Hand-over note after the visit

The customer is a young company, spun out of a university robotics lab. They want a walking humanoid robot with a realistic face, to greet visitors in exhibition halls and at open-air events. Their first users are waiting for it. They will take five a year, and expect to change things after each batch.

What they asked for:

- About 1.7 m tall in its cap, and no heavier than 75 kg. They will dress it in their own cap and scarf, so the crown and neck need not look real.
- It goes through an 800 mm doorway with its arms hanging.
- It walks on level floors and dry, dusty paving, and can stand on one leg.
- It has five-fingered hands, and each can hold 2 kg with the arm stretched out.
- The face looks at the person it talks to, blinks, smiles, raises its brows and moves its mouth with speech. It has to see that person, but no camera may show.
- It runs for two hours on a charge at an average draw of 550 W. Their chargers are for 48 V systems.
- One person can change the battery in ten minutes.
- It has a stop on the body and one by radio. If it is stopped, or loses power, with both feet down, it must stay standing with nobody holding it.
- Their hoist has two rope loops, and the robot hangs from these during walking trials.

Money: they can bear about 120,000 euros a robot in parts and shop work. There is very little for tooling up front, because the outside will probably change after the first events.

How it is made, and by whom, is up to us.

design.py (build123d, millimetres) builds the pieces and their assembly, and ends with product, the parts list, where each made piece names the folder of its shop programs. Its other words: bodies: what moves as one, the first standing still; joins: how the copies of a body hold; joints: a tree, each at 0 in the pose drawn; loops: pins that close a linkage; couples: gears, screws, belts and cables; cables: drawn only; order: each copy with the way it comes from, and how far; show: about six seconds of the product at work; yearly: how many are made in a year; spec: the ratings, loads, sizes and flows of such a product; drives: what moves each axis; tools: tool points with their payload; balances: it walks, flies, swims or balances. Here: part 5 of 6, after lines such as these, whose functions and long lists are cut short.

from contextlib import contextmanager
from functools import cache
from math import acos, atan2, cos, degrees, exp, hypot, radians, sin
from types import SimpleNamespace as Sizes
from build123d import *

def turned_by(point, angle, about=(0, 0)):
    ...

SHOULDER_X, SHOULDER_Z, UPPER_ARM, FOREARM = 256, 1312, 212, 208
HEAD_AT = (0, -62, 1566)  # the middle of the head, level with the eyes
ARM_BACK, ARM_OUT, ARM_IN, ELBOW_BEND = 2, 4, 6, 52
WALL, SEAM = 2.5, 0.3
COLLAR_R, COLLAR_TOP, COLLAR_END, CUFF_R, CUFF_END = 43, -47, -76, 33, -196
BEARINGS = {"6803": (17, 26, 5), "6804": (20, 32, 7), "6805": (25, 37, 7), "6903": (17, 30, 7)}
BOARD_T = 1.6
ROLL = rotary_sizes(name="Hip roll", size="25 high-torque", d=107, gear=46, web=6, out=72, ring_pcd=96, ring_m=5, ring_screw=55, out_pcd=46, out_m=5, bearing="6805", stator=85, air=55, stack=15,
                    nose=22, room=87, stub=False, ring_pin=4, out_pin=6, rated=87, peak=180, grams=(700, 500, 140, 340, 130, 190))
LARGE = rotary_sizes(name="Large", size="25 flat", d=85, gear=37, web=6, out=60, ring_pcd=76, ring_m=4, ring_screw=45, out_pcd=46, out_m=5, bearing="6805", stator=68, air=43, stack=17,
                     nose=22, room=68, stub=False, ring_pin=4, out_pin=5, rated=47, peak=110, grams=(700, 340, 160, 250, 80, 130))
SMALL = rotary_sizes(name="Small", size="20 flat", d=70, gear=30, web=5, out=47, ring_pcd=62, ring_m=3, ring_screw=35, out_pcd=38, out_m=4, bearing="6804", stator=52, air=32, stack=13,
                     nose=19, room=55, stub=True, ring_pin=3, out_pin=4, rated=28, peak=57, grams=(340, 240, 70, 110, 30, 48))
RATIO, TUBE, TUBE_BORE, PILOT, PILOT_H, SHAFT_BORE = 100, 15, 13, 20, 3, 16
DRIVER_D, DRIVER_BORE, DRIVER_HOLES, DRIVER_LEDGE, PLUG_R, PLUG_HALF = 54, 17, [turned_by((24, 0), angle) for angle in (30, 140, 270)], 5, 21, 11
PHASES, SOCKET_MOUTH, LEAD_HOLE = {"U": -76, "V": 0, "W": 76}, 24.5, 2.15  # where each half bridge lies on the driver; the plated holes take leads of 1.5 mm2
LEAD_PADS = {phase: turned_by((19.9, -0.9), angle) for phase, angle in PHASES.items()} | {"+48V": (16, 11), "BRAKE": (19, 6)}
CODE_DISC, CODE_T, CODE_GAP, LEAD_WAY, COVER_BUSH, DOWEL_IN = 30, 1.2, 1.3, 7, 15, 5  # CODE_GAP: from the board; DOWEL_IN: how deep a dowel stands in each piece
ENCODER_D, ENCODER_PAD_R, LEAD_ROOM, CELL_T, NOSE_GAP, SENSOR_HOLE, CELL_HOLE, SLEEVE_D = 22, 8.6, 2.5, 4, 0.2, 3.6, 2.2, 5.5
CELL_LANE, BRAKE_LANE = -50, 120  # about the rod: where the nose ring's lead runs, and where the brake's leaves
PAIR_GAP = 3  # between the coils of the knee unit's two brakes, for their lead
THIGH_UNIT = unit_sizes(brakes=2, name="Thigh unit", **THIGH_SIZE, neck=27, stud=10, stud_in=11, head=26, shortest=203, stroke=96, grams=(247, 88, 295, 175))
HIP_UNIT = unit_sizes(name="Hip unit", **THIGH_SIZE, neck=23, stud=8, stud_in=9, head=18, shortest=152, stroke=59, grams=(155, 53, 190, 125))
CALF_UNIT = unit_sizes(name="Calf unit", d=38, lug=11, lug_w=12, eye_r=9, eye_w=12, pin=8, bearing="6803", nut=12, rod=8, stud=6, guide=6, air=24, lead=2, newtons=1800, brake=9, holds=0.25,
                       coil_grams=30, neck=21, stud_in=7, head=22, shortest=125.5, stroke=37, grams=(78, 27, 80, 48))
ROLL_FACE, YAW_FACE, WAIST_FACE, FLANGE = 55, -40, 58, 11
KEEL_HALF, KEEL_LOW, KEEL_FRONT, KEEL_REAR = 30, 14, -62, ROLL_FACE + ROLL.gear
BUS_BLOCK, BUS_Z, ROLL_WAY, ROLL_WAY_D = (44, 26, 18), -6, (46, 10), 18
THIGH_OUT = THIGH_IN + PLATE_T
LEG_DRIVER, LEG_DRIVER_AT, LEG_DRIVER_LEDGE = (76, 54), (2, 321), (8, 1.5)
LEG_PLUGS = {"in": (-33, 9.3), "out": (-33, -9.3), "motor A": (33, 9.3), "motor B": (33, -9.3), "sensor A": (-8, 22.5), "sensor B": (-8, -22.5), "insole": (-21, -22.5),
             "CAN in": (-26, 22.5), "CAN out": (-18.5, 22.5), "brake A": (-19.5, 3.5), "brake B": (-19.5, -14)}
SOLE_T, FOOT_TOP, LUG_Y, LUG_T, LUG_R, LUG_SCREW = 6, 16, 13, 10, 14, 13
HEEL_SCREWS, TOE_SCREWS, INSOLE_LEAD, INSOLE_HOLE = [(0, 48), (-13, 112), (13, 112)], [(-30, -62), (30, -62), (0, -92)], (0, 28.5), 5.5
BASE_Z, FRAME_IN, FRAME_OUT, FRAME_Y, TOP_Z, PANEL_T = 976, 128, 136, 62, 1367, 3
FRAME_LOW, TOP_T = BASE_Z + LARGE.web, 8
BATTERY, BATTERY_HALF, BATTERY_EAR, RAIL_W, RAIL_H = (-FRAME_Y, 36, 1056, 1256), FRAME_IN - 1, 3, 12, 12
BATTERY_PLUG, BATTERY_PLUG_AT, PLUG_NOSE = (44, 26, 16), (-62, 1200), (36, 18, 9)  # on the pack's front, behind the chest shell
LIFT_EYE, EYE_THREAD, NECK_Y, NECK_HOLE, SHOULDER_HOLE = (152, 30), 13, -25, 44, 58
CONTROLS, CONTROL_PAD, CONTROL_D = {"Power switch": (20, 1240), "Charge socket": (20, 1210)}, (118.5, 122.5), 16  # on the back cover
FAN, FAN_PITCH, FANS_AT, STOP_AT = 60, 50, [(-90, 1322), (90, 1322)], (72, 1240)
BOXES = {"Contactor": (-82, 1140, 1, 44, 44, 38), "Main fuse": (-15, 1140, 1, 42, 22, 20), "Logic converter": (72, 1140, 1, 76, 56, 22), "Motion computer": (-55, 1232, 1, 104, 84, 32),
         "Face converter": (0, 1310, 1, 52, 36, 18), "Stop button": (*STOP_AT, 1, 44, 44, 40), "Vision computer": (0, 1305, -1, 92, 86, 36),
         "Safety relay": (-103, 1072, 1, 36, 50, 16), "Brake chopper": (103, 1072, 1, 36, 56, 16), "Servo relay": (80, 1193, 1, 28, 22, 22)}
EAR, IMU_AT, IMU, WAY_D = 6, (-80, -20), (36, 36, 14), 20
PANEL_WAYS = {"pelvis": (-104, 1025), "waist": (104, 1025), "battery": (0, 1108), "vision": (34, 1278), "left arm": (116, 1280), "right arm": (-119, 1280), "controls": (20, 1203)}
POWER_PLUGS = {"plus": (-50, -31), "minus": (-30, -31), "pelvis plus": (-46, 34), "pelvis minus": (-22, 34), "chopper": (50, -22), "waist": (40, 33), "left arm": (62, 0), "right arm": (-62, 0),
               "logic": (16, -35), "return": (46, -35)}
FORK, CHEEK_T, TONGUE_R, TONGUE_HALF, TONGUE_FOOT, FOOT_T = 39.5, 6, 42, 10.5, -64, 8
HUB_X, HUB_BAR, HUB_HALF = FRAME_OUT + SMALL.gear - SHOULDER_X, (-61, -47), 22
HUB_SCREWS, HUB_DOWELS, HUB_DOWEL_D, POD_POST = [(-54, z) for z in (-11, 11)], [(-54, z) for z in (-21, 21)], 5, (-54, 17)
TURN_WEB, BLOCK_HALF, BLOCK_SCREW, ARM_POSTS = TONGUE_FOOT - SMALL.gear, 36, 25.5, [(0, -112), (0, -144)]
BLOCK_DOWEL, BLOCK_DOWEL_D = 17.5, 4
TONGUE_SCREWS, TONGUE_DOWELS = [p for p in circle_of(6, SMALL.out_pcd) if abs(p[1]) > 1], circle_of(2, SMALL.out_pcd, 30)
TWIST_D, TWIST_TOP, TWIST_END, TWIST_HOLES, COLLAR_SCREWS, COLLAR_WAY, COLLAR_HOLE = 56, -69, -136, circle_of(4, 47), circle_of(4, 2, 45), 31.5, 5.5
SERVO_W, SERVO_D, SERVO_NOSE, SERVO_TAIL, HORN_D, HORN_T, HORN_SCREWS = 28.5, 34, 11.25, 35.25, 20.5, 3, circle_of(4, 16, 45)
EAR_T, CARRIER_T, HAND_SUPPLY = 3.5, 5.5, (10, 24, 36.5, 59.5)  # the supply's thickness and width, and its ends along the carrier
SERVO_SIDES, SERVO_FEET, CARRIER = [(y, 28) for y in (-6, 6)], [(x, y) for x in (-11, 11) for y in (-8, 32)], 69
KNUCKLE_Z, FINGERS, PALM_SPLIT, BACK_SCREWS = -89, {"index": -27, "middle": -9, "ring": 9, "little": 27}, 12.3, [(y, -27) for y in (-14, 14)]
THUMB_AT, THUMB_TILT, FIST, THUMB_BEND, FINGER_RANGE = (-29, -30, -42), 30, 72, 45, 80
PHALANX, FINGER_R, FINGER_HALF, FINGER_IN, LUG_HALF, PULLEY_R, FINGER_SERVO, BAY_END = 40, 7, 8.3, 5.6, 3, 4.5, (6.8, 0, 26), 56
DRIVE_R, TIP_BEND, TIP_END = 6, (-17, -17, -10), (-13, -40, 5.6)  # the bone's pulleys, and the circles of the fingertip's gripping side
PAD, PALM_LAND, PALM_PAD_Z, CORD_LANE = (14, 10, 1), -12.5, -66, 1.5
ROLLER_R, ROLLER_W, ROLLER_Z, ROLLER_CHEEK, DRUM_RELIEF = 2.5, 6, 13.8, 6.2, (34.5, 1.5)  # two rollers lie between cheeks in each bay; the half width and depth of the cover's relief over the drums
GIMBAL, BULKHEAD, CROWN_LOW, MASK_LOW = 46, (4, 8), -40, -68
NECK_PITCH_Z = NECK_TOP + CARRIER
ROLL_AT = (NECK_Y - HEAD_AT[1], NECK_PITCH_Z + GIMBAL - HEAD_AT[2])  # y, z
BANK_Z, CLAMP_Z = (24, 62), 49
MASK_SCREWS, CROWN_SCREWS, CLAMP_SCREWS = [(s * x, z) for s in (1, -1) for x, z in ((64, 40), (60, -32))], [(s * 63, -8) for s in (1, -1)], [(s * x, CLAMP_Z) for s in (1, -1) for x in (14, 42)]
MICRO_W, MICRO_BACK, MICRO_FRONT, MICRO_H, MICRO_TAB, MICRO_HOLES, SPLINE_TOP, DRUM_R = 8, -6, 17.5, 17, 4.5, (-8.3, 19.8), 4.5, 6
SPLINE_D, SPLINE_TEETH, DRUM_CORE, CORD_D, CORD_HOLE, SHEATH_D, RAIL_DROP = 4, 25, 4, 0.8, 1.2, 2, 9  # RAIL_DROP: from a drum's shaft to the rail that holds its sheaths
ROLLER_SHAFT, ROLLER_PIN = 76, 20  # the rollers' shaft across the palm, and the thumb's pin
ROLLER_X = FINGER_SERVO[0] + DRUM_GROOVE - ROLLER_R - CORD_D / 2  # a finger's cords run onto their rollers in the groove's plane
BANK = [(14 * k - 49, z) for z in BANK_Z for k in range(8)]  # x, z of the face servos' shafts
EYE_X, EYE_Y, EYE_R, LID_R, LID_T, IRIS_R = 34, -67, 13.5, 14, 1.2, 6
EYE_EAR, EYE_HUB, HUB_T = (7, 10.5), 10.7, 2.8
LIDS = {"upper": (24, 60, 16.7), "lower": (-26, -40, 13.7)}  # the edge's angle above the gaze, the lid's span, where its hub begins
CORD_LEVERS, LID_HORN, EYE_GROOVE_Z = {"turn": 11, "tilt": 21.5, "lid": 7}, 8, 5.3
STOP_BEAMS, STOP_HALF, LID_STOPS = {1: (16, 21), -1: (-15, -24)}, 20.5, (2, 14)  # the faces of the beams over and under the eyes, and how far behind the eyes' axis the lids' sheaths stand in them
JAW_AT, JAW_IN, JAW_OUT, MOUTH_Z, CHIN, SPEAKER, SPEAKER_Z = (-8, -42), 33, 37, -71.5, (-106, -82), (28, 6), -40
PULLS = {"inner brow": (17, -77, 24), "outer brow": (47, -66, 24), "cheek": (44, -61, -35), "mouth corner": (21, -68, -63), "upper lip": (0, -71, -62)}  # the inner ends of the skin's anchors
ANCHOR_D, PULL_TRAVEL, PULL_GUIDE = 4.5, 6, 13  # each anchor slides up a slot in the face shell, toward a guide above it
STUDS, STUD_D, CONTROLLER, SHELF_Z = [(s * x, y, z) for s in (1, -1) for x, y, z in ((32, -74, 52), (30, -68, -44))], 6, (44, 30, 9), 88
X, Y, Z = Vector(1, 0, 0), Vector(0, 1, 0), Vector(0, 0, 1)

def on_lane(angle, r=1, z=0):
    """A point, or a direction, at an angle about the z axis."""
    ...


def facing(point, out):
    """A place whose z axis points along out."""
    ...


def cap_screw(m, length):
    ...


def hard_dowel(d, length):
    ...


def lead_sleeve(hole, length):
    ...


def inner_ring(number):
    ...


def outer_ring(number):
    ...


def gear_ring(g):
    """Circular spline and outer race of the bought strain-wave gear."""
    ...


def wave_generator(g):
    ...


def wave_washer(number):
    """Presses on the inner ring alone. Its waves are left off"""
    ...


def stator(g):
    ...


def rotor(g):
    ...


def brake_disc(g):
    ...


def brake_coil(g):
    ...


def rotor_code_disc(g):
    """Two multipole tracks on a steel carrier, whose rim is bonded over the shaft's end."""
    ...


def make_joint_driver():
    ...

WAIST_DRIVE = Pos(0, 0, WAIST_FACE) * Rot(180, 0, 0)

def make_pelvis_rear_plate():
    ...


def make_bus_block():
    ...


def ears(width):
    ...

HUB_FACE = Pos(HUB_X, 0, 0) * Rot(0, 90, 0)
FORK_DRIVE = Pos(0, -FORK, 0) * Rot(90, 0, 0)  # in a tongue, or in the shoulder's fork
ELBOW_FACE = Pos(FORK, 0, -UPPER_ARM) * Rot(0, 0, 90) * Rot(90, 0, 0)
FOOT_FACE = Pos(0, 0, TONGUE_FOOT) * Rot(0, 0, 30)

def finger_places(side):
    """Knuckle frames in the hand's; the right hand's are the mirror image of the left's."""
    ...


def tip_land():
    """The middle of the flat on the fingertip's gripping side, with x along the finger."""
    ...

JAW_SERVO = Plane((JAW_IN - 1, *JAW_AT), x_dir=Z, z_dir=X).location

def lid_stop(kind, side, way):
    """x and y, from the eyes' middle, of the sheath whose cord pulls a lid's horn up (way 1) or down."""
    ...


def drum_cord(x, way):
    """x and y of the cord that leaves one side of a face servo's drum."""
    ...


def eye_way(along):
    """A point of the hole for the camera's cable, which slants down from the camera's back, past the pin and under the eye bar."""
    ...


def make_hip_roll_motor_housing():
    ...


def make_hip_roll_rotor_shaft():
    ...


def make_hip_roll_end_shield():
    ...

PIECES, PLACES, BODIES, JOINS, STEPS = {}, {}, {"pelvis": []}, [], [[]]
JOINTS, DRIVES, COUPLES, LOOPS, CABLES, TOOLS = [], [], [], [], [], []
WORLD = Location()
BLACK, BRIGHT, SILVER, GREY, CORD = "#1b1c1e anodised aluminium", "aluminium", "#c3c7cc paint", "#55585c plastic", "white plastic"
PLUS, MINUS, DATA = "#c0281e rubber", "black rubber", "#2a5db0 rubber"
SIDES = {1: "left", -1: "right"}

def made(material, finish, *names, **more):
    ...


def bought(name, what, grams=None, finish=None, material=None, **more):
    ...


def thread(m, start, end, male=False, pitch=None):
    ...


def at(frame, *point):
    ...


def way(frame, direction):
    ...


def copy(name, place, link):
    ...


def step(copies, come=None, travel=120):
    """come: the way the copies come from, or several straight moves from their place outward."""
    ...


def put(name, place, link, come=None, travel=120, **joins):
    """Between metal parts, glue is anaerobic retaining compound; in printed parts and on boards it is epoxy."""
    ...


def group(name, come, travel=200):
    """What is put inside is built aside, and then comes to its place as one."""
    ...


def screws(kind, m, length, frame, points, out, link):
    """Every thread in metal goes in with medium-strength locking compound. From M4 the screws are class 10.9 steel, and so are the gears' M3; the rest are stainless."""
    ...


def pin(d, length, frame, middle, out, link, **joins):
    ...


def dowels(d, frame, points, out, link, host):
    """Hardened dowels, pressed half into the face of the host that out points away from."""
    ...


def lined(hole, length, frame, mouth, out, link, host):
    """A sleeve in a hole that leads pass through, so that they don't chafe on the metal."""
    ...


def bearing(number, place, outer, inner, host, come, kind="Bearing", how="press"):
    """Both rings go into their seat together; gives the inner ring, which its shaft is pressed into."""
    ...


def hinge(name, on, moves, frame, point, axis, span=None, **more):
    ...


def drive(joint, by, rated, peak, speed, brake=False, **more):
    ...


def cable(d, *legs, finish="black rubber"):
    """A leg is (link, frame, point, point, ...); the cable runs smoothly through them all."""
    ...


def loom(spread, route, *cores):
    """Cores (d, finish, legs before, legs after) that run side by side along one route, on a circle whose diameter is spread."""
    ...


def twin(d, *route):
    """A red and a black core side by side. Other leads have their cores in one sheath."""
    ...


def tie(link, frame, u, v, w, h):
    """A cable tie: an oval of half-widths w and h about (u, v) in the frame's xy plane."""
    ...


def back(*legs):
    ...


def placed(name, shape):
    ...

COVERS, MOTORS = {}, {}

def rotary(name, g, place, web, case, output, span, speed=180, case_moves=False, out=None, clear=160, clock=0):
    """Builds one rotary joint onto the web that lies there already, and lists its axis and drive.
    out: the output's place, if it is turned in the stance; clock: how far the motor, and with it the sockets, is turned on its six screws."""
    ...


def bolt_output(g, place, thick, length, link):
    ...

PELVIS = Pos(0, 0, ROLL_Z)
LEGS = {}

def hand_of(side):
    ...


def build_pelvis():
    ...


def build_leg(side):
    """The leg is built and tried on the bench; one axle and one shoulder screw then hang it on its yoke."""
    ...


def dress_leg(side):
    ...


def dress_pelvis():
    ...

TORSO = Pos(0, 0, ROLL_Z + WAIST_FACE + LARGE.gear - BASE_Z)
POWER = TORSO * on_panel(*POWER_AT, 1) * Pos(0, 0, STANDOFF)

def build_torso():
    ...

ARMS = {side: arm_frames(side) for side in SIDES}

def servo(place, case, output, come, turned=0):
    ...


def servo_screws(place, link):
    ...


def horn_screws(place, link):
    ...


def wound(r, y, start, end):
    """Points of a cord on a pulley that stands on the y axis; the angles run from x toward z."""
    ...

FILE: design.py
def build_hand(side):
    """Each servo winds a closing and an opening cord over two rollers; two crossed cords from the knuckle curl the tip as far as the bone swings."""
    s, f = SIDES[side], ARMS[side]
    hand = f"{s} hand"
    host = put(f"{hand_of(side)} palm", f.hand, hand)
    for y in FINGERS.values():
        put("Grip pad", f.hand * Plane((side * PALM_LAND, 0.9 * y, PALM_PAD_Z), x_dir=Z, z_dir=X * -side).location, hand, way(f.hand, X * -side), 20, glue=host)
    for finger, knuckle in finger_places(side).items():
        name, bend, place = (f"{s} thumb", THUMB_BEND, f.hand * knuckle) if finger == "thumb" else (f"{s} {finger} finger", FIST, f.hand * knuckle)
        bay, bone = place * facing(FINGER_SERVO, X), place * Rot(0, bend, 0)
        tip = bone * Pos(0, 0, -PHALANX) * Rot(0, bend, 0)
        step(pair := [copy("Finger servo", bay, hand), copy("Finger servo spline", bay, name + " drum")], way(bay, Z), 40)
        screws("Tapping screw", 2.2, 6.5, bay, [(0, y, -4) for y in MICRO_HOLES], Z, hand)
        put("Cord drum", bay, name + " drum", way(bay, Z), 30)
        screws("Cap screw", 2, 6, bay, [(0, 0, SPLINE_TOP + 1)], Z, name + " drum")
        for k in (1, -1):
            put("Cord roller", place * facing((ROLLER_X, k * ROLLER_CHEEK / 2, ROLLER_Z), Y), hand, way(place, X), 20)
        with group(name, way(place, -Z), 80):
            put("Finger bone", bone, name + " bone")
            end = put("Fingertip", tip, name + " tip", way(tip, -Z))
            pin(2, 16, tip, (0, 0, 0), Y, name + " tip", glue=end)
            put("Grip pad", tip * tip_land(), name + " tip", way(tip * tip_land(), Z), 10, glue=end)
        if finger == "thumb":
            pin(2, 16, place, (0, 0, 0), Y * -side, hand, glue=host)
            pin(2, ROLLER_PIN, place, (ROLLER_X, 0, ROLLER_Z), Y * -side, hand, glue=host)
        if finger == "little":
            put("Knuckle shaft", f.hand * facing((0, -35, KNUCKLE_Z), Y), hand, way(f.hand, Y), glue=host)
            put("Roller shaft", f.hand * facing((side * ROLLER_X, -ROLLER_SHAFT / 2, KNUCKLE_Z + ROLLER_Z), Y), hand, way(f.hand, Y), glue=host)
        first = {"after": {f"{s} {other} finger": -FIST for other in FINGERS}} if finger == "thumb" else {}  # it closes onto the fingers, unless they are open
        hinge(name, hand, name + " bone", place, (0, 0, 0), Y, (-bend, FINGER_RANGE - bend), **first)
        hinge(name + " tip", name + " bone", name + " tip", tip, (0, 0, 0), Y)
        hinge(name + " drum", hand, name + " drum", bay, (0, 0, 0), Z)
        COUPLES.extend({"follows": name + follower, "drive": name, "ratio": ratio, "cable": True} for follower, ratio in ((" tip", 1), (" drum", side * DRIVE_R / DRUM_CORE)))
        drive(name, pair, 0.29, 0.65, 220)
        r, big = PULLEY_R + CORD_D / 2 + 0.1, DRIVE_R + CORD_D / 2 + 0.1
        slant = 90 - degrees(acos(2 * r / PHALANX))
        for k in (1, -1):
            # The opening cord (1) leaves its roller for the pulley's back, and the closing cord for its palm side.
            y, lap = (DRUM_CORE + CORD_D / 2) * k * side, ROLLER_R + CORD_D / 2
            turn = 90 - degrees(atan2(ROLLER_X, ROLLER_Z) + acos((k * big - lap) / hypot(ROLLER_X, ROLLER_Z)))
            over = [(ROLLER_X + x, y, ROLLER_Z + z) for x, _, z in wound(lap, y, 0, turn)]
            cable(CORD_D, (name + " drum", place, (ROLLER_X + lap, y, FINGER_SERVO[2])), (hand, place, (ROLLER_X + lap, y, ROLLER_Z + 2), *over),
                  (name + " bone", bone, *wound(big, y, 90 - 90 * k + turn + bend, 90 - 166 * k), (0, y, -DRIVE_R - 1.5)), finish=CORD)
            y, leaves = k * CORD_LANE, 90 - k * (90 + slant)
            cable(CORD_D, (hand, place, *wound(r, y, 90 + 30 * k, leaves - bend)), (name + " bone", bone, (0, y, -PHALANX / 2)), (name + " tip", tip, *wound(r, y, leaves + 180 + bend, 270 + 30 * k)),
                  finish=CORD)
    put("Hand back", cover := f.hand * Rot(0, 0, 90 - 90 * side), hand, way(cover, X))
    screws("Tapping screw", 2.2, 6.5, cover, [(PALM_SPLIT + 1.5, *p) for p in BACK_SCREWS], X, hand)


def fit_tongue(frame, link):
    """The cable twists in the bore of its foot, which is lined first."""
    with group(link + " tongue", way(frame, Z)):
        web = put("Tongue", frame, link)
        lined(TUBE_BORE, FOOT_T - PILOT_H - 0.5, frame, (0, 0, TONGUE_FOOT + PILOT_H + 0.5), -Z, link, web)
    return web


def build_forearm(side):
    s, f = SIDES[side], ARMS[side]
    fore, wrist, hand, down = f"{s} forearm", f"{s} wrist", f"{s} hand", way(f.fore, -Z)
    collar = put("Forearm collar", f.elbow, fore)
    for y in (COLLAR_WAY, -COLLAR_WAY):
        lined(COLLAR_HOLE, TONGUE_FOOT - TWIST_TOP, f.fore, (0, y, TONGUE_FOOT), Z, fore, collar)
    lined(TUBE_BORE, TONGUE_FOOT + PILOT_H - TWIST_TOP, f.elbow, (0, 0, TONGUE_FOOT + PILOT_H), Z, fore, collar)
    dowels(SMALL.out_pin, f.elbow, [(*p, TONGUE_FOOT) for p in TONGUE_DOWELS], Z, fore, collar)
    step(twister := [copy("Twist actuator", f.elbow, fore), copy("Twist output", f.fore, wrist)], down)
    screws("Countersunk screw", 3, 10, f.elbow, [(*p, TONGUE_FOOT) for p in TWIST_HOLES], Z, fore)
    web = fit_tongue(f.elbow, fore)
    screws("Countersunk screw", 4, 12, f.elbow, [(*p, TONGUE_FOOT + FOOT_T) for p in TONGUE_SCREWS], Z, fore)
    # The elbow bends 105 degrees, and 30 past straight; halfway, its sockets look up the arm.
    rotary(f"{s} elbow", SMALL, f.elbow * FORK_DRIVE * Rot(0, 0, 90 + 90 * side), web, fore, f"{s} upper arm", sorted(-side * (a - ELBOW_BEND) for a in (-30, 105)), case_moves=True,
           out=f.outer * ELBOW_FACE, clock=side * 120)
    carrier = put("Servo carrier", f.hand, wrist, down)
    screws("Cap screw", 2.5, 10, f.hand, [(*p, CARRIER - CARRIER_T) for p in HORN_SCREWS], -Z, wrist)
    put("Hand supply", f.hand * Rot(0, 0, 90 - 90 * side), wrist, way(f.hand, Y), 40, glue=carrier)
    bender = servo(f.hand, wrist, hand, down)
    servo_screws(f.hand, wrist)
    put("Forearm shell", f.elbow, fore, down, 200)
    for x, y in COLLAR_SCREWS:
        screws("Tapping screw", 2.2, 6.5, f.elbow, [(COLLAR_R * x, COLLAR_R * y, COLLAR_END + 3.5)], Vector(x, y, 0), fore)
    with group(hand, down):
        build_hand(side)
    horn_screws(f.hand, hand)
    hinge(f"{s} forearm turn", fore, wrist, f.fore, (0, 0, TWIST_END), Z * side, (-90, 90))
    hinge(f"{s} wrist bend", wrist, hand, f.hand, (0, 0, 0), Y * side, (-45, 45))
    drive(f"{s} forearm turn", twister, 4, 9, 230)
    drive(f"{s} wrist bend", bender, 2, 6, 270)
    TOOLS.append({"on": f"{hand_of(side)} palm-1", "at": at(f.hand, -side * 30, 0, -70), "payload_kg": 2})


def build_arm(side):
    s, f = SIDES[side], ARMS[side]
    shoulder, tongue, arm, outward = f"{s} shoulder", f"{s} arm root", f"{s} upper arm", way(f.outer, X)
    inner, block_screws = f.outer * Rot(0, 0, 180), [(BLOCK_HALF + 5, y, TURN_WEB - SMALL.web / 2) for y in (-BLOCK_SCREW, BLOCK_SCREW)]
    hub = put("Shoulder hub", f.pod, shoulder, way(f.pod, X))
    for hand in (1, -1):
        dowels(HUB_DOWEL_D, f.pod, [(x, hand * FORK, z) for x, z in HUB_DOWELS], Y * hand, shoulder, hub)
    bolt_output(SMALL, f.pod * HUB_FACE, HUB_BAR[1] - HUB_X, 50, shoulder)
    put("Shoulder drive cheek", f.pod, shoulder, way(f.pod, -Y))
    screws("Countersunk screw", 5, 16, f.pod, [(x, -FORK - CHEEK_T, z) for x, z in HUB_SCREWS], -Y, shoulder)
    with group(f"{s} arm", [way(f.pod, Y * (DOWEL_IN + 1)), way(f.middle, X * side * 300)]):
        web = put("Arm block", f.arm, arm)
        for half in (f.outer, inner):
            dowels(BLOCK_DOWEL_D, half, [(BLOCK_HALF, y, TURN_WEB - SMALL.web / 2) for y in (-BLOCK_DOWEL, BLOCK_DOWEL)], X, arm, web)
        rotary(f"{s} arm turn", SMALL, f.outer * Pos(0, 0, TONGUE_FOOT), web, arm, tongue, (side * ARM_IN - 45, side * ARM_IN + 45), case_moves=True, out=f.tongue * FOOT_FACE)
        web = fit_tongue(f.tongue, tongue)
        screws("Countersunk screw", 4, 16, f.tongue, [(*p, TONGUE_FOOT + FOOT_T) for p in TONGUE_SCREWS], Z, tongue)
        rotary(f"{s} shoulder roll", SMALL, f.tongue * FORK_DRIVE * Rot(0, 0, 90 - 90 * side), web, tongue, shoulder, sorted(side * (a - ARM_OUT) for a in (-5, 90)), case_moves=True, out=f.pod * FORK_DRIVE)
        put("Elbow drive cheek", f.outer, arm, outward)
        screws("Countersunk screw", 4, 12, f.outer, block_screws, X, arm)
        with group(f"{s} forearm", way(inner, X)):
            build_forearm(side)
        bolt_output(SMALL, f.outer * ELBOW_FACE, CHEEK_T, 16, arm)
        with group(f"{s} elbow cheek", way(inner, X)):
            cheek = put("Elbow bearing cheek", inner, arm)
            JOINS.append([bearing("6803", inner * facing((FORK, 0, -UPPER_ARM), X), arm, f"{s} forearm", cheek, outward), COVERS[f"{s} elbow"], "press"])
        screws("Countersunk screw", 4, 12, inner, block_screws, X, arm)
        for half in (f.outer, inner):
            put("Arm shell", half, arm, way(half, X))
            screws("Cap screw", 3, 8, half, [(BLOCK_HALF + 5 + WALL, *p) for p in ARM_POSTS], X, arm)
    bolt_output(SMALL, f.pod * FORK_DRIVE, CHEEK_T, 16, shoulder)
    with group(f"{s} shoulder cheek", way(f.pod, Y)):
        cheek = put("Shoulder bearing cheek", f.pod, shoulder)
        JOINS.append([bearing("6803", f.pod * facing((0, FORK, 0), Y), shoulder, tongue, cheek, way(f.pod, -Y)), COVERS[f"{s} shoulder roll"], "press"])
    screws("Countersunk screw", 5, 16, f.pod, [(x, FORK + CHEEK_T, z) for x, z in HUB_SCREWS], Y, shoulder)
    put(f"{hand_of(side)} pod half", f.middle, shoulder, way(f.middle, -Y), 80)
    put(f"{hand_of(-side)} pod half", f.middle * Rot(0, 0, 180), shoulder, way(f.middle, Y), 80)
    for up in (1, -1):
        screws("Cap screw", 3, 8, f.pod, [(POD_POST[0], k * POD_POST[1], up * (HUB_HALF + 4 + WALL)) for k in (1, -1)], Z * up, shoulder)


made("PA12", GREY, "Neck gimbal", "Skull frame", "Servo clamp", "Eye bar", "Face shell", "Cranium")
made("PA12", "white plastic", "Jaw")
made("resin", "white plastic", "Eyeball")
made("resin", "#c99a80 paint", "Upper lid", "Lower lid")
made("silicone", "#e3b79c rubber", "Face skin")
micro = "micro servo 23.5x8x17, 6 V 3 W, 0.28 N m stall, 0.1 s for 60 degrees"
bought("Face servo", micro, 8, "black plastic")
bought("Face servo spline", micro, None, "brass", "brass C360", threads=[thread(2, (0, 0, SPLINE_TOP), (0, 0, SPLINE_TOP - 6))])
bought("Face controller", "18-channel servo controller with a seven-microphone array and a 2 W audio amplifier, 6 V 60 W", 22, "green plastic")
bought("Loudspeaker", f"loudspeaker {SPEAKER[0]} mm, 8 ohm 2 W", 7, "black plastic")
bought("Eye camera", "camera module 12 mm with a painted iris, 5 V 0.5 W", 1.2, "#21150f plastic")
bought("Cap", "baseball cap", 70, "#efece0 fabric", "fabric")
HEAD = TORSO * Pos(HEAD_AT)
NECK = Sizes(axis=TORSO * Pos(0, NECK_Y, 0), gimbal=TORSO * Pos(0, NECK_Y, NECK_PITCH_Z), roll=HEAD * Pos(0, *ROLL_AT))
NECK.yaw, NECK.pitch = NECK.axis * Pos(0, 0, TOP_Z - SERVO_D / 2) * Rot(0, 0, 180) * Rot(90, 0, 0), NECK.gimbal * Rot(0, 0, 90) * Rot(0, 180, 0)
EYES = HEAD * Pos(0, EYE_Y, 0)
# What each servo of the bank works, from the robot's right to its left, the lower row first.
FACE_AXES = ["right mouth corner", "right eye turn", "right lower lid", "eye tilt", "upper lip", "left lower lid", "left eye turn", "left mouth corner",
             "right cheek", "right outer brow", "right upper lid", "right inner brow", "left inner brow", "left upper lid", "left outer brow", "left cheek"]


def face_servo(place, output, come):
    step(pair := [copy("Face servo", place, "head"), copy("Face servo spline", place, output)], come)
    return pair


def build_face():
    frame = put("Skull frame", HEAD, "head")
    put("Loudspeaker", HEAD * facing((0, BULKHEAD[0] + 1.5, SPEAKER_Z), -Y), "head", way(HEAD, -Y), 20, glue=frame)
    motors, worked = {}, {}
    for name, (x, z) in zip(FACE_AXES, BANK):
        place = HEAD * Pos(x, BULKHEAD[0], z) * Rot(90, 0, 0)
        motors[name] = face_servo(place, name + " drum", way(HEAD, Y))
        put("Cord drum", place, name + " drum", [way(HEAD, step) for step in (Y * -12, Z * 6, Y * -100)])
        screws("Cap screw", 2, 6, place, [(0, 0, SPLINE_TOP + 1)], Z, name + " drum")
    put("Servo clamp", HEAD, "head", way(HEAD, Y))
    screws("Tapping screw", 2.2, 9.5, HEAD, [(x, BULKHEAD[1] + 4, z) for x, z in CLAMP_SCREWS], Y, "head")
    put("Face controller", shelf := HEAD * Pos(0, -12, SHELF_Z), "head", way(HEAD, Z))
    screws("Tapping screw", 2.9, 9.5, shelf, [(*p, 3) for p in ears(CONTROLLER[0])], Z, "head")
    jaw_motor = face_servo(HEAD * JAW_SERVO, "jaw", way(HEAD, X))
    screws("Tapping screw", 2.2, 6.5, HEAD * JAW_SERVO, [(0, y, -4) for y in MICRO_HOLES], Z, "head")
    with group("jaw", [way(HEAD, X * 5), way(HEAD, Z * -80)]):
        jaw = put("Jaw", HEAD, "jaw")
        put("Cord drum", HEAD * JAW_SERVO, "jaw", way(HEAD, X), 20, glue=jaw)
    screws("Cap screw", 2, 6, HEAD * JAW_SERVO, [(0, 0, SPLINE_TOP + 1)], Z, "jaw")
    pin(3, 8, HEAD, (-JAW_OUT - 0.5, *JAW_AT), -X, "head", glue=frame)
    with group("eyes", [way(HEAD, Z * 8), way(HEAD, Y * -60)]):
        worked["eye tilt"] = put("Eye bar", EYES, "eye bar")
        for side, s in SIDES.items():
            eye = EYES * Pos(side * EYE_X, 0, 0)
            worked[f"{s} eye turn"] = put("Eyeball", eye, f"{s} eye", way(eye, -Y))
            pin(2, 24, eye, (0, 0, 0), Z, "eye bar", glue=worked["eye tilt"])
            put("Eye camera", eye, f"{s} eye", way(eye, -Y), glue=worked[f"{s} eye turn"])
            hinge(f"{s} eye turn", "eye bar", f"{s} eye", eye, (0, 0, 0), Z, (-30, 30))
    for kind, (edge, span, _) in reversed(LIDS.items()):
        for side, s in SIDES.items():
            name, place = f"{s} {kind} lid", EYES * Rot(-edge - span / 2, 0, 0) * Rot(0, 90 - 90 * side, 0)
            worked[name] = put(f"{kind.capitalize()} lid", place, name, way(place, -Y))
            hinge(name, "head", name, EYES, (side * 16, 0, 0), X if span > 0 else -X, (-8, 44) if span > 0 else (-8, 14))
    bought("Pin 3x12", "ISO2338 3x12", finish="steel")
    for side in SIDES:
        put("Pin 3x12", EYES * facing((side * (EYE_EAR[0] + 0.3), 0, 0), X * side), "head", [way(HEAD, X * -side * 13.2), way(HEAD, Y * -60)], glue=frame)
    shell = put("Face shell", HEAD, "head", way(HEAD, -Y), 200)
    screws("Tapping screw", 2.9, 13, HEAD, [(x, BULKHEAD[1], z) for x, z in MASK_SCREWS], Y, "head")
    hinge("eye tilt", "head", "eye bar", EYES, (0, 0, 0), X, (-20, 20))
    hinge("jaw", "head", "jaw", HEAD, (0, *JAW_AT), X, (0, 12), flexes="Face skin-1")
    drive("jaw", jaw_motor, 0.1, 0.28, 600)
    for name, (x, z) in zip(FACE_AXES, BANK):
        if name in worked:  # two cords in sheaths pull it either way; the sheaths take a fifth of the force
            ratio = round(CORD_LEVERS[name.split()[-1]] / (DRUM_CORE + CORD_D / 2), 1)
            hinge(name + " drum", "head", name + " drum", HEAD, (x, 0, z), Y)
            COUPLES.append({"follows": name + " drum", "drive": name, "ratio": ratio, "cable": True})
            drive(name, motors[name], round(0.08 * ratio, 2), round(0.22 * ratio, 2), round(600 / ratio, -1))
        else:
            hinge(name, "head", name + " drum", HEAD, (x, 0, z), Y, (-10, 70))
            drive(name, motors[name], 0.1, 0.28, 600)
    return [shell, jaw]


def build_head():
    put("Servo carrier", NECK.pitch, "neck column", way(WORLD, Z))
    screws("Cap screw", 2.5, 12, NECK.pitch, [(*p, CARRIER - CARRIER_T) for p in HORN_SCREWS], -Z, "neck column")
    nodder = servo(NECK.pitch, "neck column", "neck gimbal", way(WORLD, Z))
    servo_screws(NECK.pitch, "neck column")
    with group("head", way(WORLD, Z), 300):
        shells = build_face()
        with group("neck gimbal", way(WORLD, Y)):
            tilter = servo(NECK.roll, "head", "neck gimbal", None)
            put("Neck gimbal", NECK.gimbal, "neck gimbal", way(WORLD, -Z))
            horn_screws(NECK.roll, "neck gimbal")
        servo_screws(NECK.roll, "head")
    horn_screws(NECK.pitch, "neck gimbal")
    crown = put("Cranium", HEAD, "head", [way(HEAD, Y * 3.5), way(HEAD, Z * 220)])
    screws("Tapping screw", 2.9, 9.5, HEAD, [(x, BULKHEAD[1] + 3, z) for x, z in CROWN_SCREWS], Y, "head")
    put("Face skin", HEAD, "head", way(HEAD, -Y), 200, snap=shells)
    put("Cap", HEAD, "head", way(HEAD, Z), 200, rests=crown)
    STEPS[-1].append({"put": [scarf := copy("Scarf", TORSO, "torso")], "in_place": "wound"})
    JOINS.append([scarf, NECK.deck, "rests"])
    hinge("neck yaw", "torso", "neck column", NECK.gimbal, (0, 0, -CARRIER), Z, (-60, 60))
    hinge("neck pitch", "neck column", "neck gimbal", NECK.gimbal, (0, 0, 0), X, (-20, 20))
    hinge("neck roll", "neck gimbal", "head", NECK.roll, (0, 0, 0), Y, (-15, 15))
    for name, by in (("neck yaw", NECK.yaw_servo), ("neck pitch", nodder), ("neck roll", tilter)):
        drive(name, by, 2, 6, 270)


BUS_D = 4.8  # a rotary drive's bus cable: three cores of 0.5 mm2 for each pole and a CAN pair; beyond the shoulder it has two for each pole, and is 4 thick


def socket(name, onward=False, shift=0):
    """Through the bay in a rotary drive's cover to a socket on its driver: the bus comes in underneath, and goes on from the one on top.
    With a shift, the lead's cores turn in the bay and leave by the cover's end."""
    link, place, g = MOTORS[name]
    z = g.board - BOARD_T - 1.4 if onward else g.board + 1.4
    outside = [(4.5 - g.d / 2, shift, g.end), (5 - g.d / 2, shift * 0.6, z - 2.5)] if shift else [(-g.d / 2, 0, z)]
    return link, place, *outside, (-SOCKET_MOUTH, 0, z)


def hollow(name):
    """Through a rotary drive's wire tube, from the cover to the output."""
    link, place, g = MOTORS[name]
    return link, place, (0, 0, g.end - 6), (0, 0, g.end + 6), (0, 0, -10)


def plug(name, shift=0):
    u, v = POWER_PLUGS[name]
    return "torso", POWER, (u + shift, v, BOARD_T), (u + shift, v, 14)


def lug(name, du):
    """A ring terminal on one of the power board's studs."""
    u, v = POWER_PLUGS[name]
    return "torso", POWER, (u, v, BOARD_T + 8), (u + du, v, BOARD_T + 9)


def terminal(name, shift, y, up):
    """On the top or the bottom of a box on the panel."""
    x, z, _, _, height, _ = BOXES[name]
    return "torso", TORSO, (x + shift, y, z + up * height / 2), (x + shift, y, z + up * (height / 2 + 4))


def torso(*points):
    return "torso", TORSO, *points


def through(name, du=0, dv=0):
    """A hole in the panel, from behind."""
    x, z = PANEL_WAYS[name]
    return torso((x + du, FRAME_Y + PANEL_T + 3, z + dv), (x + du, FRAME_Y - 3, z + dv))


def wire_motors():
    """Three phases, of 1.5 mm2 in the large motors and 0.75 in the small, and two brake leads run down the housing's groove, outside the brake, and through the end shield's sleeve and the driver's notch to their pads."""
    lanes = {"U": (-0.4, 1.25), "V": (1.75, 0), "W": (-0.4, -1.25), "+48V": (-2.35, -0.55), "BRAKE": (-2.35, 0.55)}
    for link, place, g in MOTORS.values():
        top, r = g.board - BOARD_T, g.stator / 2
        for name, (u, v) in lanes.items():
            x, y = LEAD_PADS[name][0], -LEAD_PADS[name][1]
            start = [(r, v, g.disc + 1.2), (g.lead_r + u, v, g.disc - 2)] if name in PHASES else [(r - 2, v, g.shield + 2.5), (g.lead_r + u, v, g.shield + 0.5)]
            over = [(*turned_by((PLUG_R + 1 - k, 0), degrees(atan2(y, x)) * share), top - 3.5) for k, share in enumerate((0.3, 0.75) if abs(y) > 15 else (0.5,))]
            cable(1 if name not in PHASES else 1.9 if g is SMALL else 2.4, (link, place, *start, (g.lead_r + u, v, g.back + 1), (g.lead_r + u, v, g.back - 1), (DRIVER_D / 2 + 1 + u, v, top - 0.5), *over, (x, y, top)), finish=PLUS)

def wire_torso():
    battery_z = PANEL_WAYS["battery"][1]

    def over_pack(shift, reach=0):
        """From the battery's plug up and over the pack, and down into the gap behind it. Unplugged, the leads are lifted and the pack slides out under them."""
        (x, z), front, rear, top = BATTERY_PLUG_AT, BATTERY[0] - BATTERY_PLUG[2] / 2, BATTERY[1] + 13, BATTERY[3] + 11
        return torso(*[(x + shift, *p) for p in ((front, z + BATTERY_PLUG[1] / 2), (front, top - 21), (front + 6, top - 6), (front + 21, top), (rear - 21, top), (rear - 6, top - 6), (rear + reach, top - 21))])

    cable(7, over_pack(-16), torso((-66, 48, 1190), (-22, 43, 1126), (-7, 50, battery_z + 3), (-4.5, 62, battery_z), (-4, 74, 1114)), *back(terminal("Main fuse", 12, 76, -1)), finish=PLUS)
    cable(7, terminal("Main fuse", -12, 76, -1), torso((-38, 80, 1108), (-60, 84, 1104)), *back(terminal("Contactor", 12, 84, -1)), finish=PLUS)
    cable(7, terminal("Contactor", -10, 84, -1), torso((-84, 92, 1098), (-62, 98, 1086)), *back(plug("plus")), finish=PLUS)
    cable(7, over_pack(-8), torso((-56, 48, 1192), (-10, 43, 1130), (3, 50, battery_z + 3), (4.5, 64, battery_z), (3, 86, 1103), (-16, 99, 1090)), *back(plug("minus")))
    cable(3, terminal("Main fuse", 12, 76, 1), torso((10, 76, 1172), (32, 76, 1180)), *back(terminal("Logic converter", -32, 76, 1)), finish=PLUS)
    cable(3, terminal("Logic converter", -26, 78, -1), torso((46, 90, 1098)), *back(plug("return")))
    cable(4.5, terminal("Logic converter", -24, 70, 1), torso((36, 70, 1184), (0, 71, 1178)), *back(terminal("Motion computer", 43, 72, -1)))
    cable(3, terminal("Stop button", -10, 92, -1), torso((48, 94, 1186), (0, 94, 1176), (-68, 92, 1178), (-108, 86, 1174), (-116, 76, 1140)), *back(terminal("Safety relay", -6, 75, 1)))
    cable(3, terminal("Motion computer", -36, 70, -1), torso((-110, 70, 1172), (-120, 70, 1140)), *back(terminal("Safety relay", -13, 70, 1)))
    twin(1.4, terminal("Safety relay", 10, 72, 1), *back(terminal("Contactor", -14, 72, -1)))
    x, z, _, width, _, _ = BOXES["Brake chopper"]
    cable(4.5, plug("chopper"), torso((60, 98, 1079), (74, 90, 1086), (81, 78, z + 18), (x - width / 2, 73, z + 18)), finish=PLUS)
    for k, (x, z) in enumerate(CONTROLS.values()):  # long enough to lay the back cover aside
        cable(3 + k, torso((x, CONTROL_PAD[1] - 20, z), (x + 2 - 2 * k, 90, z - 6 + 4 * k)), through("controls", 0, 4 - 7 * k), torso((8, 49, 1208 - 7 * k), (-36, 49, 1222 - 7 * k)), *back(over_pack(5 - 5 * k)))
    for name in ("pelvis", "waist"):
        tie("torso", TORSO * Plane.YZ.offset(PANEL_WAYS[name][0]).location, FRAME_Y + PANEL_T / 2, 1013, 6, 17)
    cable(4.5, terminal("Logic converter", 14, 74, 1), *back(terminal("Servo relay", 6, 74, -1)), finish=PLUS)
    twin(1.4, terminal("Safety relay", 2, 77, 1), torso((-111, 80, 1136), (-104, 91, 1169), (-68, 97, 1173), (0, 99, 1171), (44, 95, 1174), (64, 85, 1174)), *back(terminal("Servo relay", -8, 82, -1)))
    cable(3, terminal("Servo relay", -8, 74, 1), torso((60, 77, 1212), (42, 80, 1216), (22, 80, 1238), (14, 77, 1270)), *back(terminal("Face converter", 12, 75, -1)))
    cable(3, terminal("Logic converter", -8, 74, 1), torso((44, 74, 1200), (31, 75, 1228), (34, 76, 1266), (35, 70, 1276), (35, FRAME_Y, 1277)))
    cable(4, terminal("Motion computer", 44, 88, 1), torso((4, 90, 1286), (24, 84, 1284), (31, 72, 1282), (31, FRAME_Y, 1282)), finish=DATA)
    twin(1.2, terminal("Logic converter", 26, 72, 1), torso((108, 74, 1210), (104, 74, 1268), (100, 72, FANS_AT[1][1] - FAN / 2)))
    twin(1.2, terminal("Motion computer", -35, 72, 1), torso((FANS_AT[0][0], 72, FANS_AT[0][1] - FAN / 2)))
    cable(5, terminal("Motion computer", 30, 86, -1), torso((0, 87, 1166), (20, 86, 1146), (20, 90, 1110), (17, 96, 1094)), *back(plug("logic")))
    cable(2.5, terminal("Motion computer", -45, 76, -1), torso((-126, 76, 1168), (-130, 85, 1104), (-128, 85, 1050), (-116, 78, 1033)), through("pelvis", -5, 5),
          torso((-106, 28, 1010), (IMU_AT[0], 8, FRAME_LOW + 7), (IMU_AT[0], IMU_AT[1] + IMU[1] / 2, FRAME_LOW + 7)))
    cable(BUS_D, plug("waist"), torso((58, 96, 1020), (92, 86, 1024)), through("waist"), torso((92, 28, 1024), (66, 4, 1020)), socket("waist"))
    # Two cores of 6 mm2 and the legs' two CAN pairs go through the waist side by side, so that they bend and twist easily.
    face, (x, z) = KEEL_REAR - BUS_BLOCK[2], PANEL_WAYS["pelvis"]
    route = [torso((x + 4, 74, z - 2), (x + 1, 59, z - 2), (-88, 22, 1031), (-56, -12, 1040), (-22, -10, 1048), (-5, -2, 1044)), ("torso", PELVIS * WAIST_DRIVE, (0, 0, LARGE.end - 2), (0, 0, LARGE.end + 12)),
             ("pelvis", PELVIS, (0, 0, WAIST_FACE), (0, 0, 40), (0, 14, 10), (0, 45, BUS_Z))]
    clamp = lambda x: [("pelvis", PELVIS, (x, face - 10, BUS_Z), (x, face, BUS_Z))]
    loom(5.4, route, (4.6, PLUS, [lug("pelvis plus", -12), torso((-84, 85, 1023))], clamp(6)), (4.6, MINUS, [lug("pelvis minus", -8), torso((-48, 94, 1010), (-84, 88, 1016))], clamp(0)),
         (3.5, DATA, [terminal("Motion computer", -49, 82, -1), torso((-123, 84, 1166), (-124, 89, 1100), (-120, 89, 1046), (-107, 86, 1029))], clamp(-6)))
    for side in SIDES:
        x, y = LIFT_EYE
        loop_ = [(x, y - 8, 1408), (x, y + 10, 1408), (x + 14, y + 24, 1404), (x + 32, y + 8, 1392), (x + 44, 0, 1376), (x + 34, -22, 1396), (x + 12, -28, 1418), (x - 10, -22, 1410), (x - 12, -4, 1401), (x, y - 8, 1408)]
        cable(7, torso(*[(side * u, v, z) for u, v, z in loop_]), finish="#f0eee6 fabric")


def wire_leg(side):
    s, f = SIDES[side], LEGS[side]
    face = KEEL_REAR - BUS_BLOCK[2]
    leg = lambda link, frame: lambda *points: (link, frame, *[(side * x, y, z) for x, y, z in points])
    pelvis, yoke, thigh, shin = leg("pelvis", PELVIS), leg(f"{s} yoke", f.yoke), leg(f"{s} thigh", f.thigh), leg(f"{s} shin", f.shin)

    def driver(hand, name, pole=0):
        """Power and motor plugs look out over the board's ends, and the small ones stand on it. On the -x plate the board is turned over."""
        u, v = LEG_PLUGS[name]
        end = 1 if u > 0 else -1
        points = [(u + 8 * end, v + pole, 5), (u + 14 * end, v + pole, 5)] if abs(u) > 30 else [(u, v, BOARD_T), (u, v, 8)]
        return f"{s} thigh", f.thigh * facing((hand * side * THIGH_OUT, *LEG_DRIVER_AT), X * hand * side), *points

    units = {"hip unit": (f.hip_unit, HIP_UNIT), "knee unit": (f.knee_unit, THIGH_UNIT), "long calf unit": (f.long_unit, CALF_UNIT), "short calf unit": (f.short_unit, CALF_UNIT)}

    def lead(unit, kind, turn, rise):
        """Winds round the barrel from one side, and goes in through its sleeve to the winding, the brake's coil or the board. It begins so many degrees toward the outer side, and so far along the rod."""
        place, u = units[unit]
        angle, z, end = {"motor": (90, u.motor_lead, (u.stator / 2 - 4, 1)), "brake": (BRAKE_LANE, u.brake_lead, (u.stator / 2 - 4, u.coil_end - u.brake_lead)), "sensor": (90, u.sensor_lead, (ENCODER_PAD_R + 0.5, -0.4))}[kind]
        first, r = 90 - turn * side, u.d / 2
        spiral = [on_lane(first + (angle - first) * share, 1.19 * r, z + rise * left) for share, left in ((0, 1), (0.35, 0.7), (0.65, 0.45), (0.9, 0.2))]
        return f"{s} {unit} barrel", place, *map(tuple, [*spiral, on_lane(angle, r + 1.2, z), on_lane(angle, r - 0.5, z), on_lane(angle, r - 3.5, z), on_lane(angle, end[0], z + end[1])])

    def bus(before, hand):
        """Two cores of 2.5 mm2 and a CAN pair, to a driver's inputs."""
        ends = [back(driver(hand, "in", pole)) for pole in (3.6, -3.6)] + [[thigh((hand * 58, -40, LEG_DRIVER_AT[1] + hand * side * 16)), *back(driver(hand, "CAN in"))]]
        return zip((3.6, 3.6, 2.4), (PLUS, MINUS, DATA), before, ends)

    way_x, way_z = ROLL_WAY
    cable(BUS_D, pelvis((BUS_BLOCK[0] / 2, face + 7, BUS_Z + 9), (36, face + 4, 7), (way_x - 1, KEEL_REAR - 5, way_z), (way_x, KEEL_REAR + ROLL.web + 4, way_z), (45, 134, 4), (49, 142, 1)), socket(f"{s} hip roll"))
    cable(BUS_D, pelvis((18, face, BUS_Z + 8), (28, 60, 3), (40, 34, 4), (40, 17, 19), (44, 8, 32), (55, 1, 36.5)), socket(f"{s} hip yaw"))
    route = [pelvis((26, 42, -8), (44, -6, 12), (52, -16, 54), (80, -13, 78), (103, -4, 72)), hollow(f"{s} hip yaw"), yoke((0, 0, 22), (0, -2.5, 15.5), (0, -9, 10), (0, -16, 0)),
             thigh((-4, -22, 374), (-12, -38, 350), (-32, -56, 330))]
    loom(4.2, route, *bus([[pelvis((x, face, BUS_Z - 8), (x + 2, face - 14, BUS_Z - 8))] for x in (9, 14, 19)], -1))
    onward = [[driver(-1, "out", pole)] for pole in (3.6, -3.6)] + [[driver(-1, "CAN out"), thigh((-62, -34, LEG_DRIVER_AT[1] - side * 14), (-56, -52, 314))]]
    loom(4.2, [thigh((-38, -59, 312), (0, -62, 308), (38, -58, 318))], *bus(onward, 1))
    tie(f"{s} thigh", f.thigh * Pos(0, 0, 150), side * 38, 24, 12, 31)
    for unit, (place, u) in units.items():
        # The nose ring's lead is taped straight along the barrel, where no crank passes, and has a hole of its own in the tail; the other ring lies over the board.
        r, outer, (low, high) = u.d / 2, BEARINGS[u.bearing][1] / 2, [z + CELL_T / 2 for z in u.cells]
        run = [(outer, high), (r - 2, high), (r, high), (r + 2, high - 3), (r + 0.9, high - 10), (r + 0.9, high - 16), (r + 0.9, u.cell_lead + 16), (r + 0.9, u.cell_lead + 10), (r + 2, u.cell_lead + 3),
               (r, u.cell_lead), (r - 3, u.cell_lead), (ENCODER_D / 2 + 2, u.cell_lead), (ENCODER_D / 2 - 0.5, u.cell_lead), (ENCODER_PAD_R, u.ledge)]
        for angle, points in ((CELL_LANE, run), (CELL_LANE - 90, [(outer - 2, low), (ENCODER_D / 2 - 1.8, low - 0.8), (ENCODER_PAD_R, u.ledge + BOARD_T)])):
            cable(1.4, (f"{s} {unit} barrel", place, *[tuple(on_lane(angle, *p)) for p in points]))
    # Hip and knee: the knee's leads go round the inner plate's front edge.
    cable(4.8, driver(-1, "motor A"), thigh((-46, 57, 300), (-34, 59, 288)), lead("hip unit", "motor", -55, 16))
    cable(2.8, driver(-1, "sensor A"), thigh((-62, 14, 298), (-56, 22, 276), (-52, 34, 254), (-44, 53, 246), (-32, 54, 243)), lead("hip unit", "sensor", -55, 12))
    cable(1.6, driver(-1, "brake A"), thigh((-63, 0, 316), (-61, 26, 292), (-52, 49, 286), (-36, 53, 283)), lead("hip unit", "brake", -55, 20))
    cable(4.8, driver(-1, "motor B"), thigh((-56, 50, 296), (-60, 32, 286), (-56, -14, 285), (-53, -44, 274), (-40, -57, 254), (-29, -53, 234)), lead("knee unit", "motor", -55, -20))
    cable(2.8, driver(-1, "sensor B"), thigh((-62, -16, 294), (-57, -42, 284), (-42, -54, 272), (-28, -44, 256)), lead("knee unit", "sensor", -55, -12))
    cable(1.6, driver(-1, "brake B"), thigh((-62, -30, 298), (-57, -48, 272), (-42, -61, 248), (-31, -56, 232)), lead("knee unit", "brake", -55, -26))
    # Inside the barrel, a short lead goes on from the first brake's coil to the second's.
    cable(1, (f"{s} knee unit barrel", f.knee_unit, *[tuple(on_lane(BRAKE_LANE + 20, THIGH_UNIT.stator / 2 - 4, THIGH_UNIT.brake_lead + k * PAIR_GAP / 2)) for k in (-1, 0, 1)]))
    # Calf units and insole: one harness, in which each brake's lead lies on its motor's.
    lanes = {"motor A": (3.8, 0, 0), "motor B": (3.8, 1, 0), "sensor A": (2.8, 2, 0), "sensor B": (2.8, 3, 0), "insole": (2.4, 4, 0), "brake A": (1.6, 0, 3), "brake B": (1.6, 1, 3)}
    for name, (d, k, up) in lanes.items():
        y, kind = 16 - 4.2 * k, name.split()[0]
        start = [(50 + 3 * k, 56 - 3 * k, 298)] if kind == "motor" else [(60, y, 300)]
        run = [(55, y + 13, 274), (51, y + 5, 244), (49, y, 200), (42, y - 1, 178), (32, y + 1, 152), (31, y + 8, 115), (30, y + 32, 76), (48, y + 46, 40), (62, y + 44, 0)]
        harness = [driver(1, name), thigh(*start, *[(x + up, v, z) for x, v, z in run]), shin((60 + up, y + 50, 330), (48 + up, y + 48, 302))]
        if name == "insole":
            cable(d, *harness, shin((30, 46, 284), (23, 39, 250), (-2, 18, 215), (-22, 36, 190), (-21, 34, 110), (-4, 33, 40)), (f"{s} foot", f.foot, (*INSOLE_LEAD, 44), (*INSOLE_LEAD, FOOT_TOP), (*INSOLE_LEAD, SOLE_T)))
        elif name.endswith("A"):
            cable(d, *harness, shin((28, 66 + up, 278), (15 - k, 70 + up, 248)), lead("long calf unit", kind, 28, 34 + 2 * up))
        else:
            cable(d, *harness, shin((27, 44, 300 + k + up), (23, 22, 308 + k + up), (22.5, 0, 307 - k + up), (23, -20, 297 + k + up)), lead("short calf unit", kind, 55, 4 if kind == "sensor" else -14 - up))


def wire_arm(side):
    s, f = SIDES[side], ARMS[side]
    leg = lambda link, frame: lambda *points: (link, frame, *[(side * x, y, z) for x, y, z in points])
    chest, pod, root, arm = leg("torso", TORSO), leg(f"{s} shoulder", f.middle), leg(f"{s} arm root", f.tongue), leg(f"{s} upper arm", f.arm)
    fore, wrist, hand = leg(f"{s} forearm", f.fore), leg(f"{s} wrist", f.hand), leg(f"{s} hand", f.hand)
    pitch, roll, turn, elbow = (f"{s} {joint}" for joint in ("shoulder pitch", "shoulder roll", "arm turn", "elbow"))
    cable(BUS_D, plug(f"{s} arm"), chest((80, 97, 1060), (114, 86, 1100), (119, 79, 1180), (118, 77, 1262)), through(f"{s} arm"), chest((106, 46, 1298), (100, 42, 1334), (99, 24, 1358), (98, 7, 1358)), socket(pitch))
    cable(BUS_D, *back(socket(pitch, True)), chest((84, 0, 1358), (68, 0, 1350), (62, 0, 1328), (69, 0, 1314)), hollow(pitch),
          pod((-64, 0, 0), (-53, 0, -7), (-47, 0.5, -23), (-40, 13, -34), (-40, 25, -25), (-42, 28.5, -9)), socket(roll))
    cable(4, *back(socket(roll, True)), root((-39, 34, -9), (-31, 34, -25), (-19, 29, -36), (-6, 20, -44), (0, 7, -47), (0, 0, -57)), *back(hollow(turn)),
          arm((-4, -3, -158), (-15, -7, -162), (-27, -5, -154)), socket(turn, False, -4 * side))
    # The loop above the elbow is 75 long, and has 66 to span at either end of the range.
    cable(4, *back(socket(turn, True, 4 * side)), arm((-26, 8, -154), (-13, 13, -160), (-10, 25, -162), (-21, 27, -165), (-28, 18, -169)), socket(elbow))
    round_motor = [(x, *turned_by((0, SMALL.d / 2 + 2.2), angle)) for x, angle in ((-33, 42), (-31, 70), (-28, 100), (-24, 130), (-18, 158))]
    cable(3, *back(socket(elbow, True)), fore(*round_motor, (-8, -4, -40), (4, -4, -47), (15, -8, -50), (16, -24, -53), (3, -COLLAR_WAY, -58), (0, -COLLAR_WAY, -68), (0, -32, -84), (0, -TWIST_D / 2, -92)))
    cable(3, fore((0, TWIST_D / 2, -92), (0, 32, -84), (0, COLLAR_WAY, -68), (-3, COLLAR_WAY, -58), (-16, 24, -53), (-15, 7, -50), (-6, 2, -48), (0, 0, -56), (0, 0, TWIST_TOP), (0, 0, TWIST_END)),
          wrist((0, 0, CARRIER - 6), (1, 0, 54), (HAND_SUPPLY[0] - SERVO_W / 2, 0, 49)))
    cable(2.4, wrist((HAND_SUPPLY[0] - SERVO_W / 2, 6, 45), (3, 6, 43), (6, 6, SERVO_TAIL)))
    for k, (name, place) in enumerate(finger_places(side).items()):
        y, tail = 3 * k - 4.5, (f"{s} hand", f.hand * place, (10.5, 0, 48), (10, 0, 42), (FINGER_SERVO[0], 0, 40))
        if name == "thumb":
            cable(1.4, wrist((-5, 14, SERVO_TAIL), (-10, 16, 41), (-20, 16, 32), (-21, 12, 0)), hand((-23, 17, -22)), tail)
        else:
            cable(1.4, wrist((8, 14 - k, SERVO_TAIL), (13, 16, 41), (21 + k / 2, 15, 34), (23, y + 6, 8)), hand((17, y, -12), (9, y, -22), (8, y, -31), (8, y * 1.6, -35.5), (9.5, FINGERS[name] * 0.85, -36.5)), tail)


def face_cord(name, side, way):
    """The legs of a face cord: first those in its sheath, up to the stop, and then those of the bare cord. way."""
    what, eyes = name.removeprefix("left ").removeprefix("right "), lambda *points: ("head", EYES, *points)
    near, far = STOP_BEAMS[way]

    def to_beam(x, y, lane):
        """Over the upper beam or round under the lower one, and into its stop."""
        turn = [(lane, y + 24, 32)] if way > 0 else [(lane, 44, -8), (lane, y + 22, -30)]
        return [eyes(*turn, (x, y + 6, far + 10 * way), (x, y, far + 2 * way), (x, y, far - 3 * way))]

    if what == "eye turn":
        x = side * EYE_X + way * CORD_LEVERS["turn"]
        return [eyes((x, 42, 2)), ("eye bar", EYES, (x, 28, EYE_GROOVE_Z), (x, 21, EYE_GROOVE_Z))], [(name.removesuffix(" turn"), EYES, (x, 1, EYE_GROOVE_Z), (x - 0.6 * way, -2.6, EYE_GROOVE_Z))]
    if what == "eye tilt":
        y = CORD_LEVERS["tilt"]
        return to_beam(0, y, -6 if way > 0 else -14), [eyes((0, y, near)), ("eye bar", EYES, (0, y, 3 * way))]
    if what.endswith("lid"):
        edge, span, _ = LIDS[what.split()[0]]
        x, y = lid_stop(what.split()[0], side, way)
        return to_beam(x, y, x + side * (way + (span > 0))), [eyes((x, y, near)), (name, EYES, (x, *turned_by((LID_HORN, 0), -edge - span / 2)))]
    (x, y, z), lanes = PULLS[what], {"cheek": [(56, -28, 0)], "mouth corner": [(42, -32, -28)], "upper lip": [(14, -10, -9), (15, -24, -27)]}.get(what, [])
    x, guide = side * x, z + PULL_GUIDE
    return ([("head", HEAD, *[(side * u, v, w) for u, v, w in lanes], (x, y + 18, guide + 1), (x, y + 7, guide), (x, y + 2, guide))],
            [("head", HEAD, (x, y - 0.5, guide), (x, y - 1.5, guide - 2), (x, y - 1.5, z + ANCHOR_D / 2))])


def wire_head():
    head = lambda *points: ("head", HEAD, *points)
    neck = lambda x: torso((x, 70, 1354), (x, 48, 1357), (x, 33, 1367), (x, 21, 1388))
    yaw_tail, controller = NECK_Y + SERVO_TAIL, (CONTROLLER[1] / 2 - 12, SHELF_Z + 5)
    # The neck servos' first plug joins their data line from the computer to their supply from the servo relay.
    to_yaw = lambda x: torso((x, 68, 1355), (x, 40, 1356), (x + 2, yaw_tail + 10, 1352), (x + 2, yaw_tail, 1350))
    cable(1.6, terminal("Motion computer", 14, 74, 1), torso((-41, 74, 1330), (-22, 76, 1350)), to_yaw(-14), finish=DATA)
    cable(3.5, terminal("Servo relay", 2, 82, 1), torso((68, 84, 1212), (48, 85, 1214), (40, 84, 1240), (37, 86, 1310), (24, 85, 1346), (-2, 80, 1356)), to_yaw(-11))
    cable(3, torso((-3, yaw_tail, 1350), (-4, yaw_tail + 12, 1353), (-6, 31, 1367), (-6, 22, 1390), (2, 12, 1408), (18, 4, 1418)), ("neck column", NECK.gimbal, (26, 14, -52), (18, 0, -46), (8, 0, -42), (7, 0, -SERVO_TAIL)))
    cable(3, ("neck column", NECK.gimbal, (-7, 0, -SERVO_TAIL), (-9, 0, -42), (-24, 4, -42), (-32, 24, 0)), head((-24, 70, -30), (-8, 60, 6), (0, ROLL_AT[0] + 6, 4), (0, ROLL_AT[0] + 4, ROLL_AT[1] + SERVO_TAIL)))
    for x, d, start in ((0, 4, [terminal("Face converter", 0, 74, 1), neck(0)]), (5, 3, [torso((5, 38, 1348), (5, 33, 1367), (5, 21, 1388))])):
        cable(d, *start, torso((x, 19, 1410), (x, 16, 1470)), head((x, 74, -40), (x, 66, 30), (x, 36, 90), (x, 14, controller[1] + 1), (x, *controller)))
    for side, s in SIDES.items():
        mirror = lambda *points: [(side * x, y, z) for x, y, z in points]
        cable(1.2, torso(*mirror((8, 30, 1348), (7, 28, 1370), (9, 19, 1410), (10, 14, 1470))), head(*mirror((14, 72, -42), (32, 36, -14), (36, 10, -8), (36, 0, -8), (39, -16, -9), (43, -30, -17), (39, -42, -21))),
              (f"{s} eye", EYES * Pos(side * EYE_X, 0, 0), *[tuple(eye_way(along)) for along in (20, 15, 7, 0)]))
    cable(1.6, head((20, *controller), (48, 16, 91), (61, 24, 64), (58, 24, 10), (40, 12, -6), (36, 0, -10), (26, -8, -16), (JAW_IN - 13, JAW_AT[0] - 6, JAW_AT[1] + 12), (JAW_IN - 13, JAW_AT[0] - 6, JAW_AT[1] + MICRO_W / 2)))
    twin(1, head((-20, *controller), (-48, 16, 91), (-61, 24, 64), (-58, 24, 10), (-36, 16, -26), (-18, 11, SPEAKER_Z), (6 - SPEAKER[0] / 2, BULKHEAD[1] + 0.5, SPEAKER_Z)))
    for name, (x, z) in zip(FACE_AXES, BANK):
        low, tail = z == BANK_Z[0], BULKHEAD[0] + MICRO_H
        cable(1.6, head((x * 0.36 + low, *controller), (x * 0.55 + low, 18, 92), (x + 3 * low, 30, 72), (x + low, 28, z + 10), (x, tail, z + 6)))
        for k in (1, -1) if name.split()[-1] in CORD_LEVERS else (-1,):
            (u, v), rail = drum_cord(x, k), z - RAIL_DROP
            start, (run, end) = head((u, v, rail - 3), (u, v, rail - 7), (u, v - 7, rail - 14)), face_cord(name, 1 if x > 0 else -1, k if "lower lid" in name else -k)
            cable(SHEATH_D, start, *run, finish="#d8d8d0 plastic")
            cable(CORD_D, (name + " drum", HEAD, (u, v, z)), start, *run, *end, finish=CORD)


build_pelvis()
build_torso()
for side in SIDES:
    build_leg(side)
for side in SIDES:
    dress_leg(side)
    build_arm(side)
dress_pelvis()
build_head()
wire_motors()
wire_torso()
for side in SIDES:
    wire_leg(side)
    wire_arm(side)
wire_head()


def depth(link):
    """How many joints lie between a link and the pelvis."""
    return next((1 + depth(joint["on"]) for joint in JOINTS if joint["moves"] == link), 0)


def show(*moves):
    stance = {d["joint"]: 0 for d in DRIVES if "ankle roll" not in d["joint"]}
    return [{"move": stance | values, "seconds": seconds} for seconds, values in moves]


def stride(side):
    s, other = SIDES[side], SIDES[-side]
    return {f"{s} hip pitch": 15, f"{s} knee": 56, f"{s} ankle pitch": 12, f"{s} hip roll": side * 5, f"{s} hip yaw": -side * 6, "waist": side * 8, "neck yaw": -side * 8,
            f"{s} shoulder pitch": side * 15, f"{other} shoulder pitch": side * 22}


def greeting(side, swing):
    s = SIDES[side]
    return {f"{s} shoulder pitch": -side * 60, f"{s} shoulder roll": side * 22, f"{s} elbow": -side * 42, f"{s} arm turn": swing, f"{s} forearm turn": 60, f"{s} wrist bend": swing,
            f"{s} thumb": -THUMB_BEND + 3, **{f"{s} {name} finger": -FIST + 3 for name in FINGERS}}


if __name__ == "__main__":
    assembly = Compound(children=[
        *placed("Pelvis rear plate", make_pelvis_rear_plate()),  # Pelvis rear plate
        *placed("Lead sleeve 18x6", lead_sleeve(18, 6)),  # Lead sleeve 18x6
        *placed("Bus block", make_bus_block()),  # Bus block
        *placed("Cap screw M3x8", cap_screw(3, 8)),  # Cap screw M3x8
        *placed("Hip roll motor housing", make_hip_roll_motor_housing()),  # Hip roll motor housing
        *placed("Bearing 6805 outer", outer_ring("6805")),  # Bearing 6805 outer
        *placed("Bearing 6805 inner", inner_ring("6805")),  # Bearing 6805 inner
        *placed("Wave washer 6805", wave_washer("6805")),  # Wave washer 6805
        *placed("Hip roll stator", stator(ROLL)),  # Hip roll stator
        *placed("Hip roll rotor shaft", make_hip_roll_rotor_shaft()),  # Hip roll rotor shaft
        *placed("Hip roll rotor", rotor(ROLL)),  # Hip roll rotor
        *placed("Hip roll brake disc", brake_disc(ROLL)),  # Hip roll brake disc
        *placed("Hip roll wave generator", wave_generator(ROLL)),  # Hip roll wave generator
        *placed("Hip roll end shield", make_hip_roll_end_shield()),  # Hip roll end shield
        *placed("Lead sleeve 7x3", lead_sleeve(7, 3)),  # Lead sleeve 7x3
        *placed("Hip roll brake coil", brake_coil(ROLL)),  # Hip roll brake coil
        *placed("Hip roll rotor code disc", rotor_code_disc(ROLL)),  # Hip roll rotor code disc
        *placed("Joint driver", make_joint_driver()),  # Joint driver
        *placed("Cap screw M2x6", cap_screw(2, 6)),  # Cap screw M2x6
        *placed("Dowel 4x10", hard_dowel(4, 10)),  # Dowel 4x10
        *placed("Hip roll gear ring", gear_ring(ROLL)),  # Hip roll gear ring
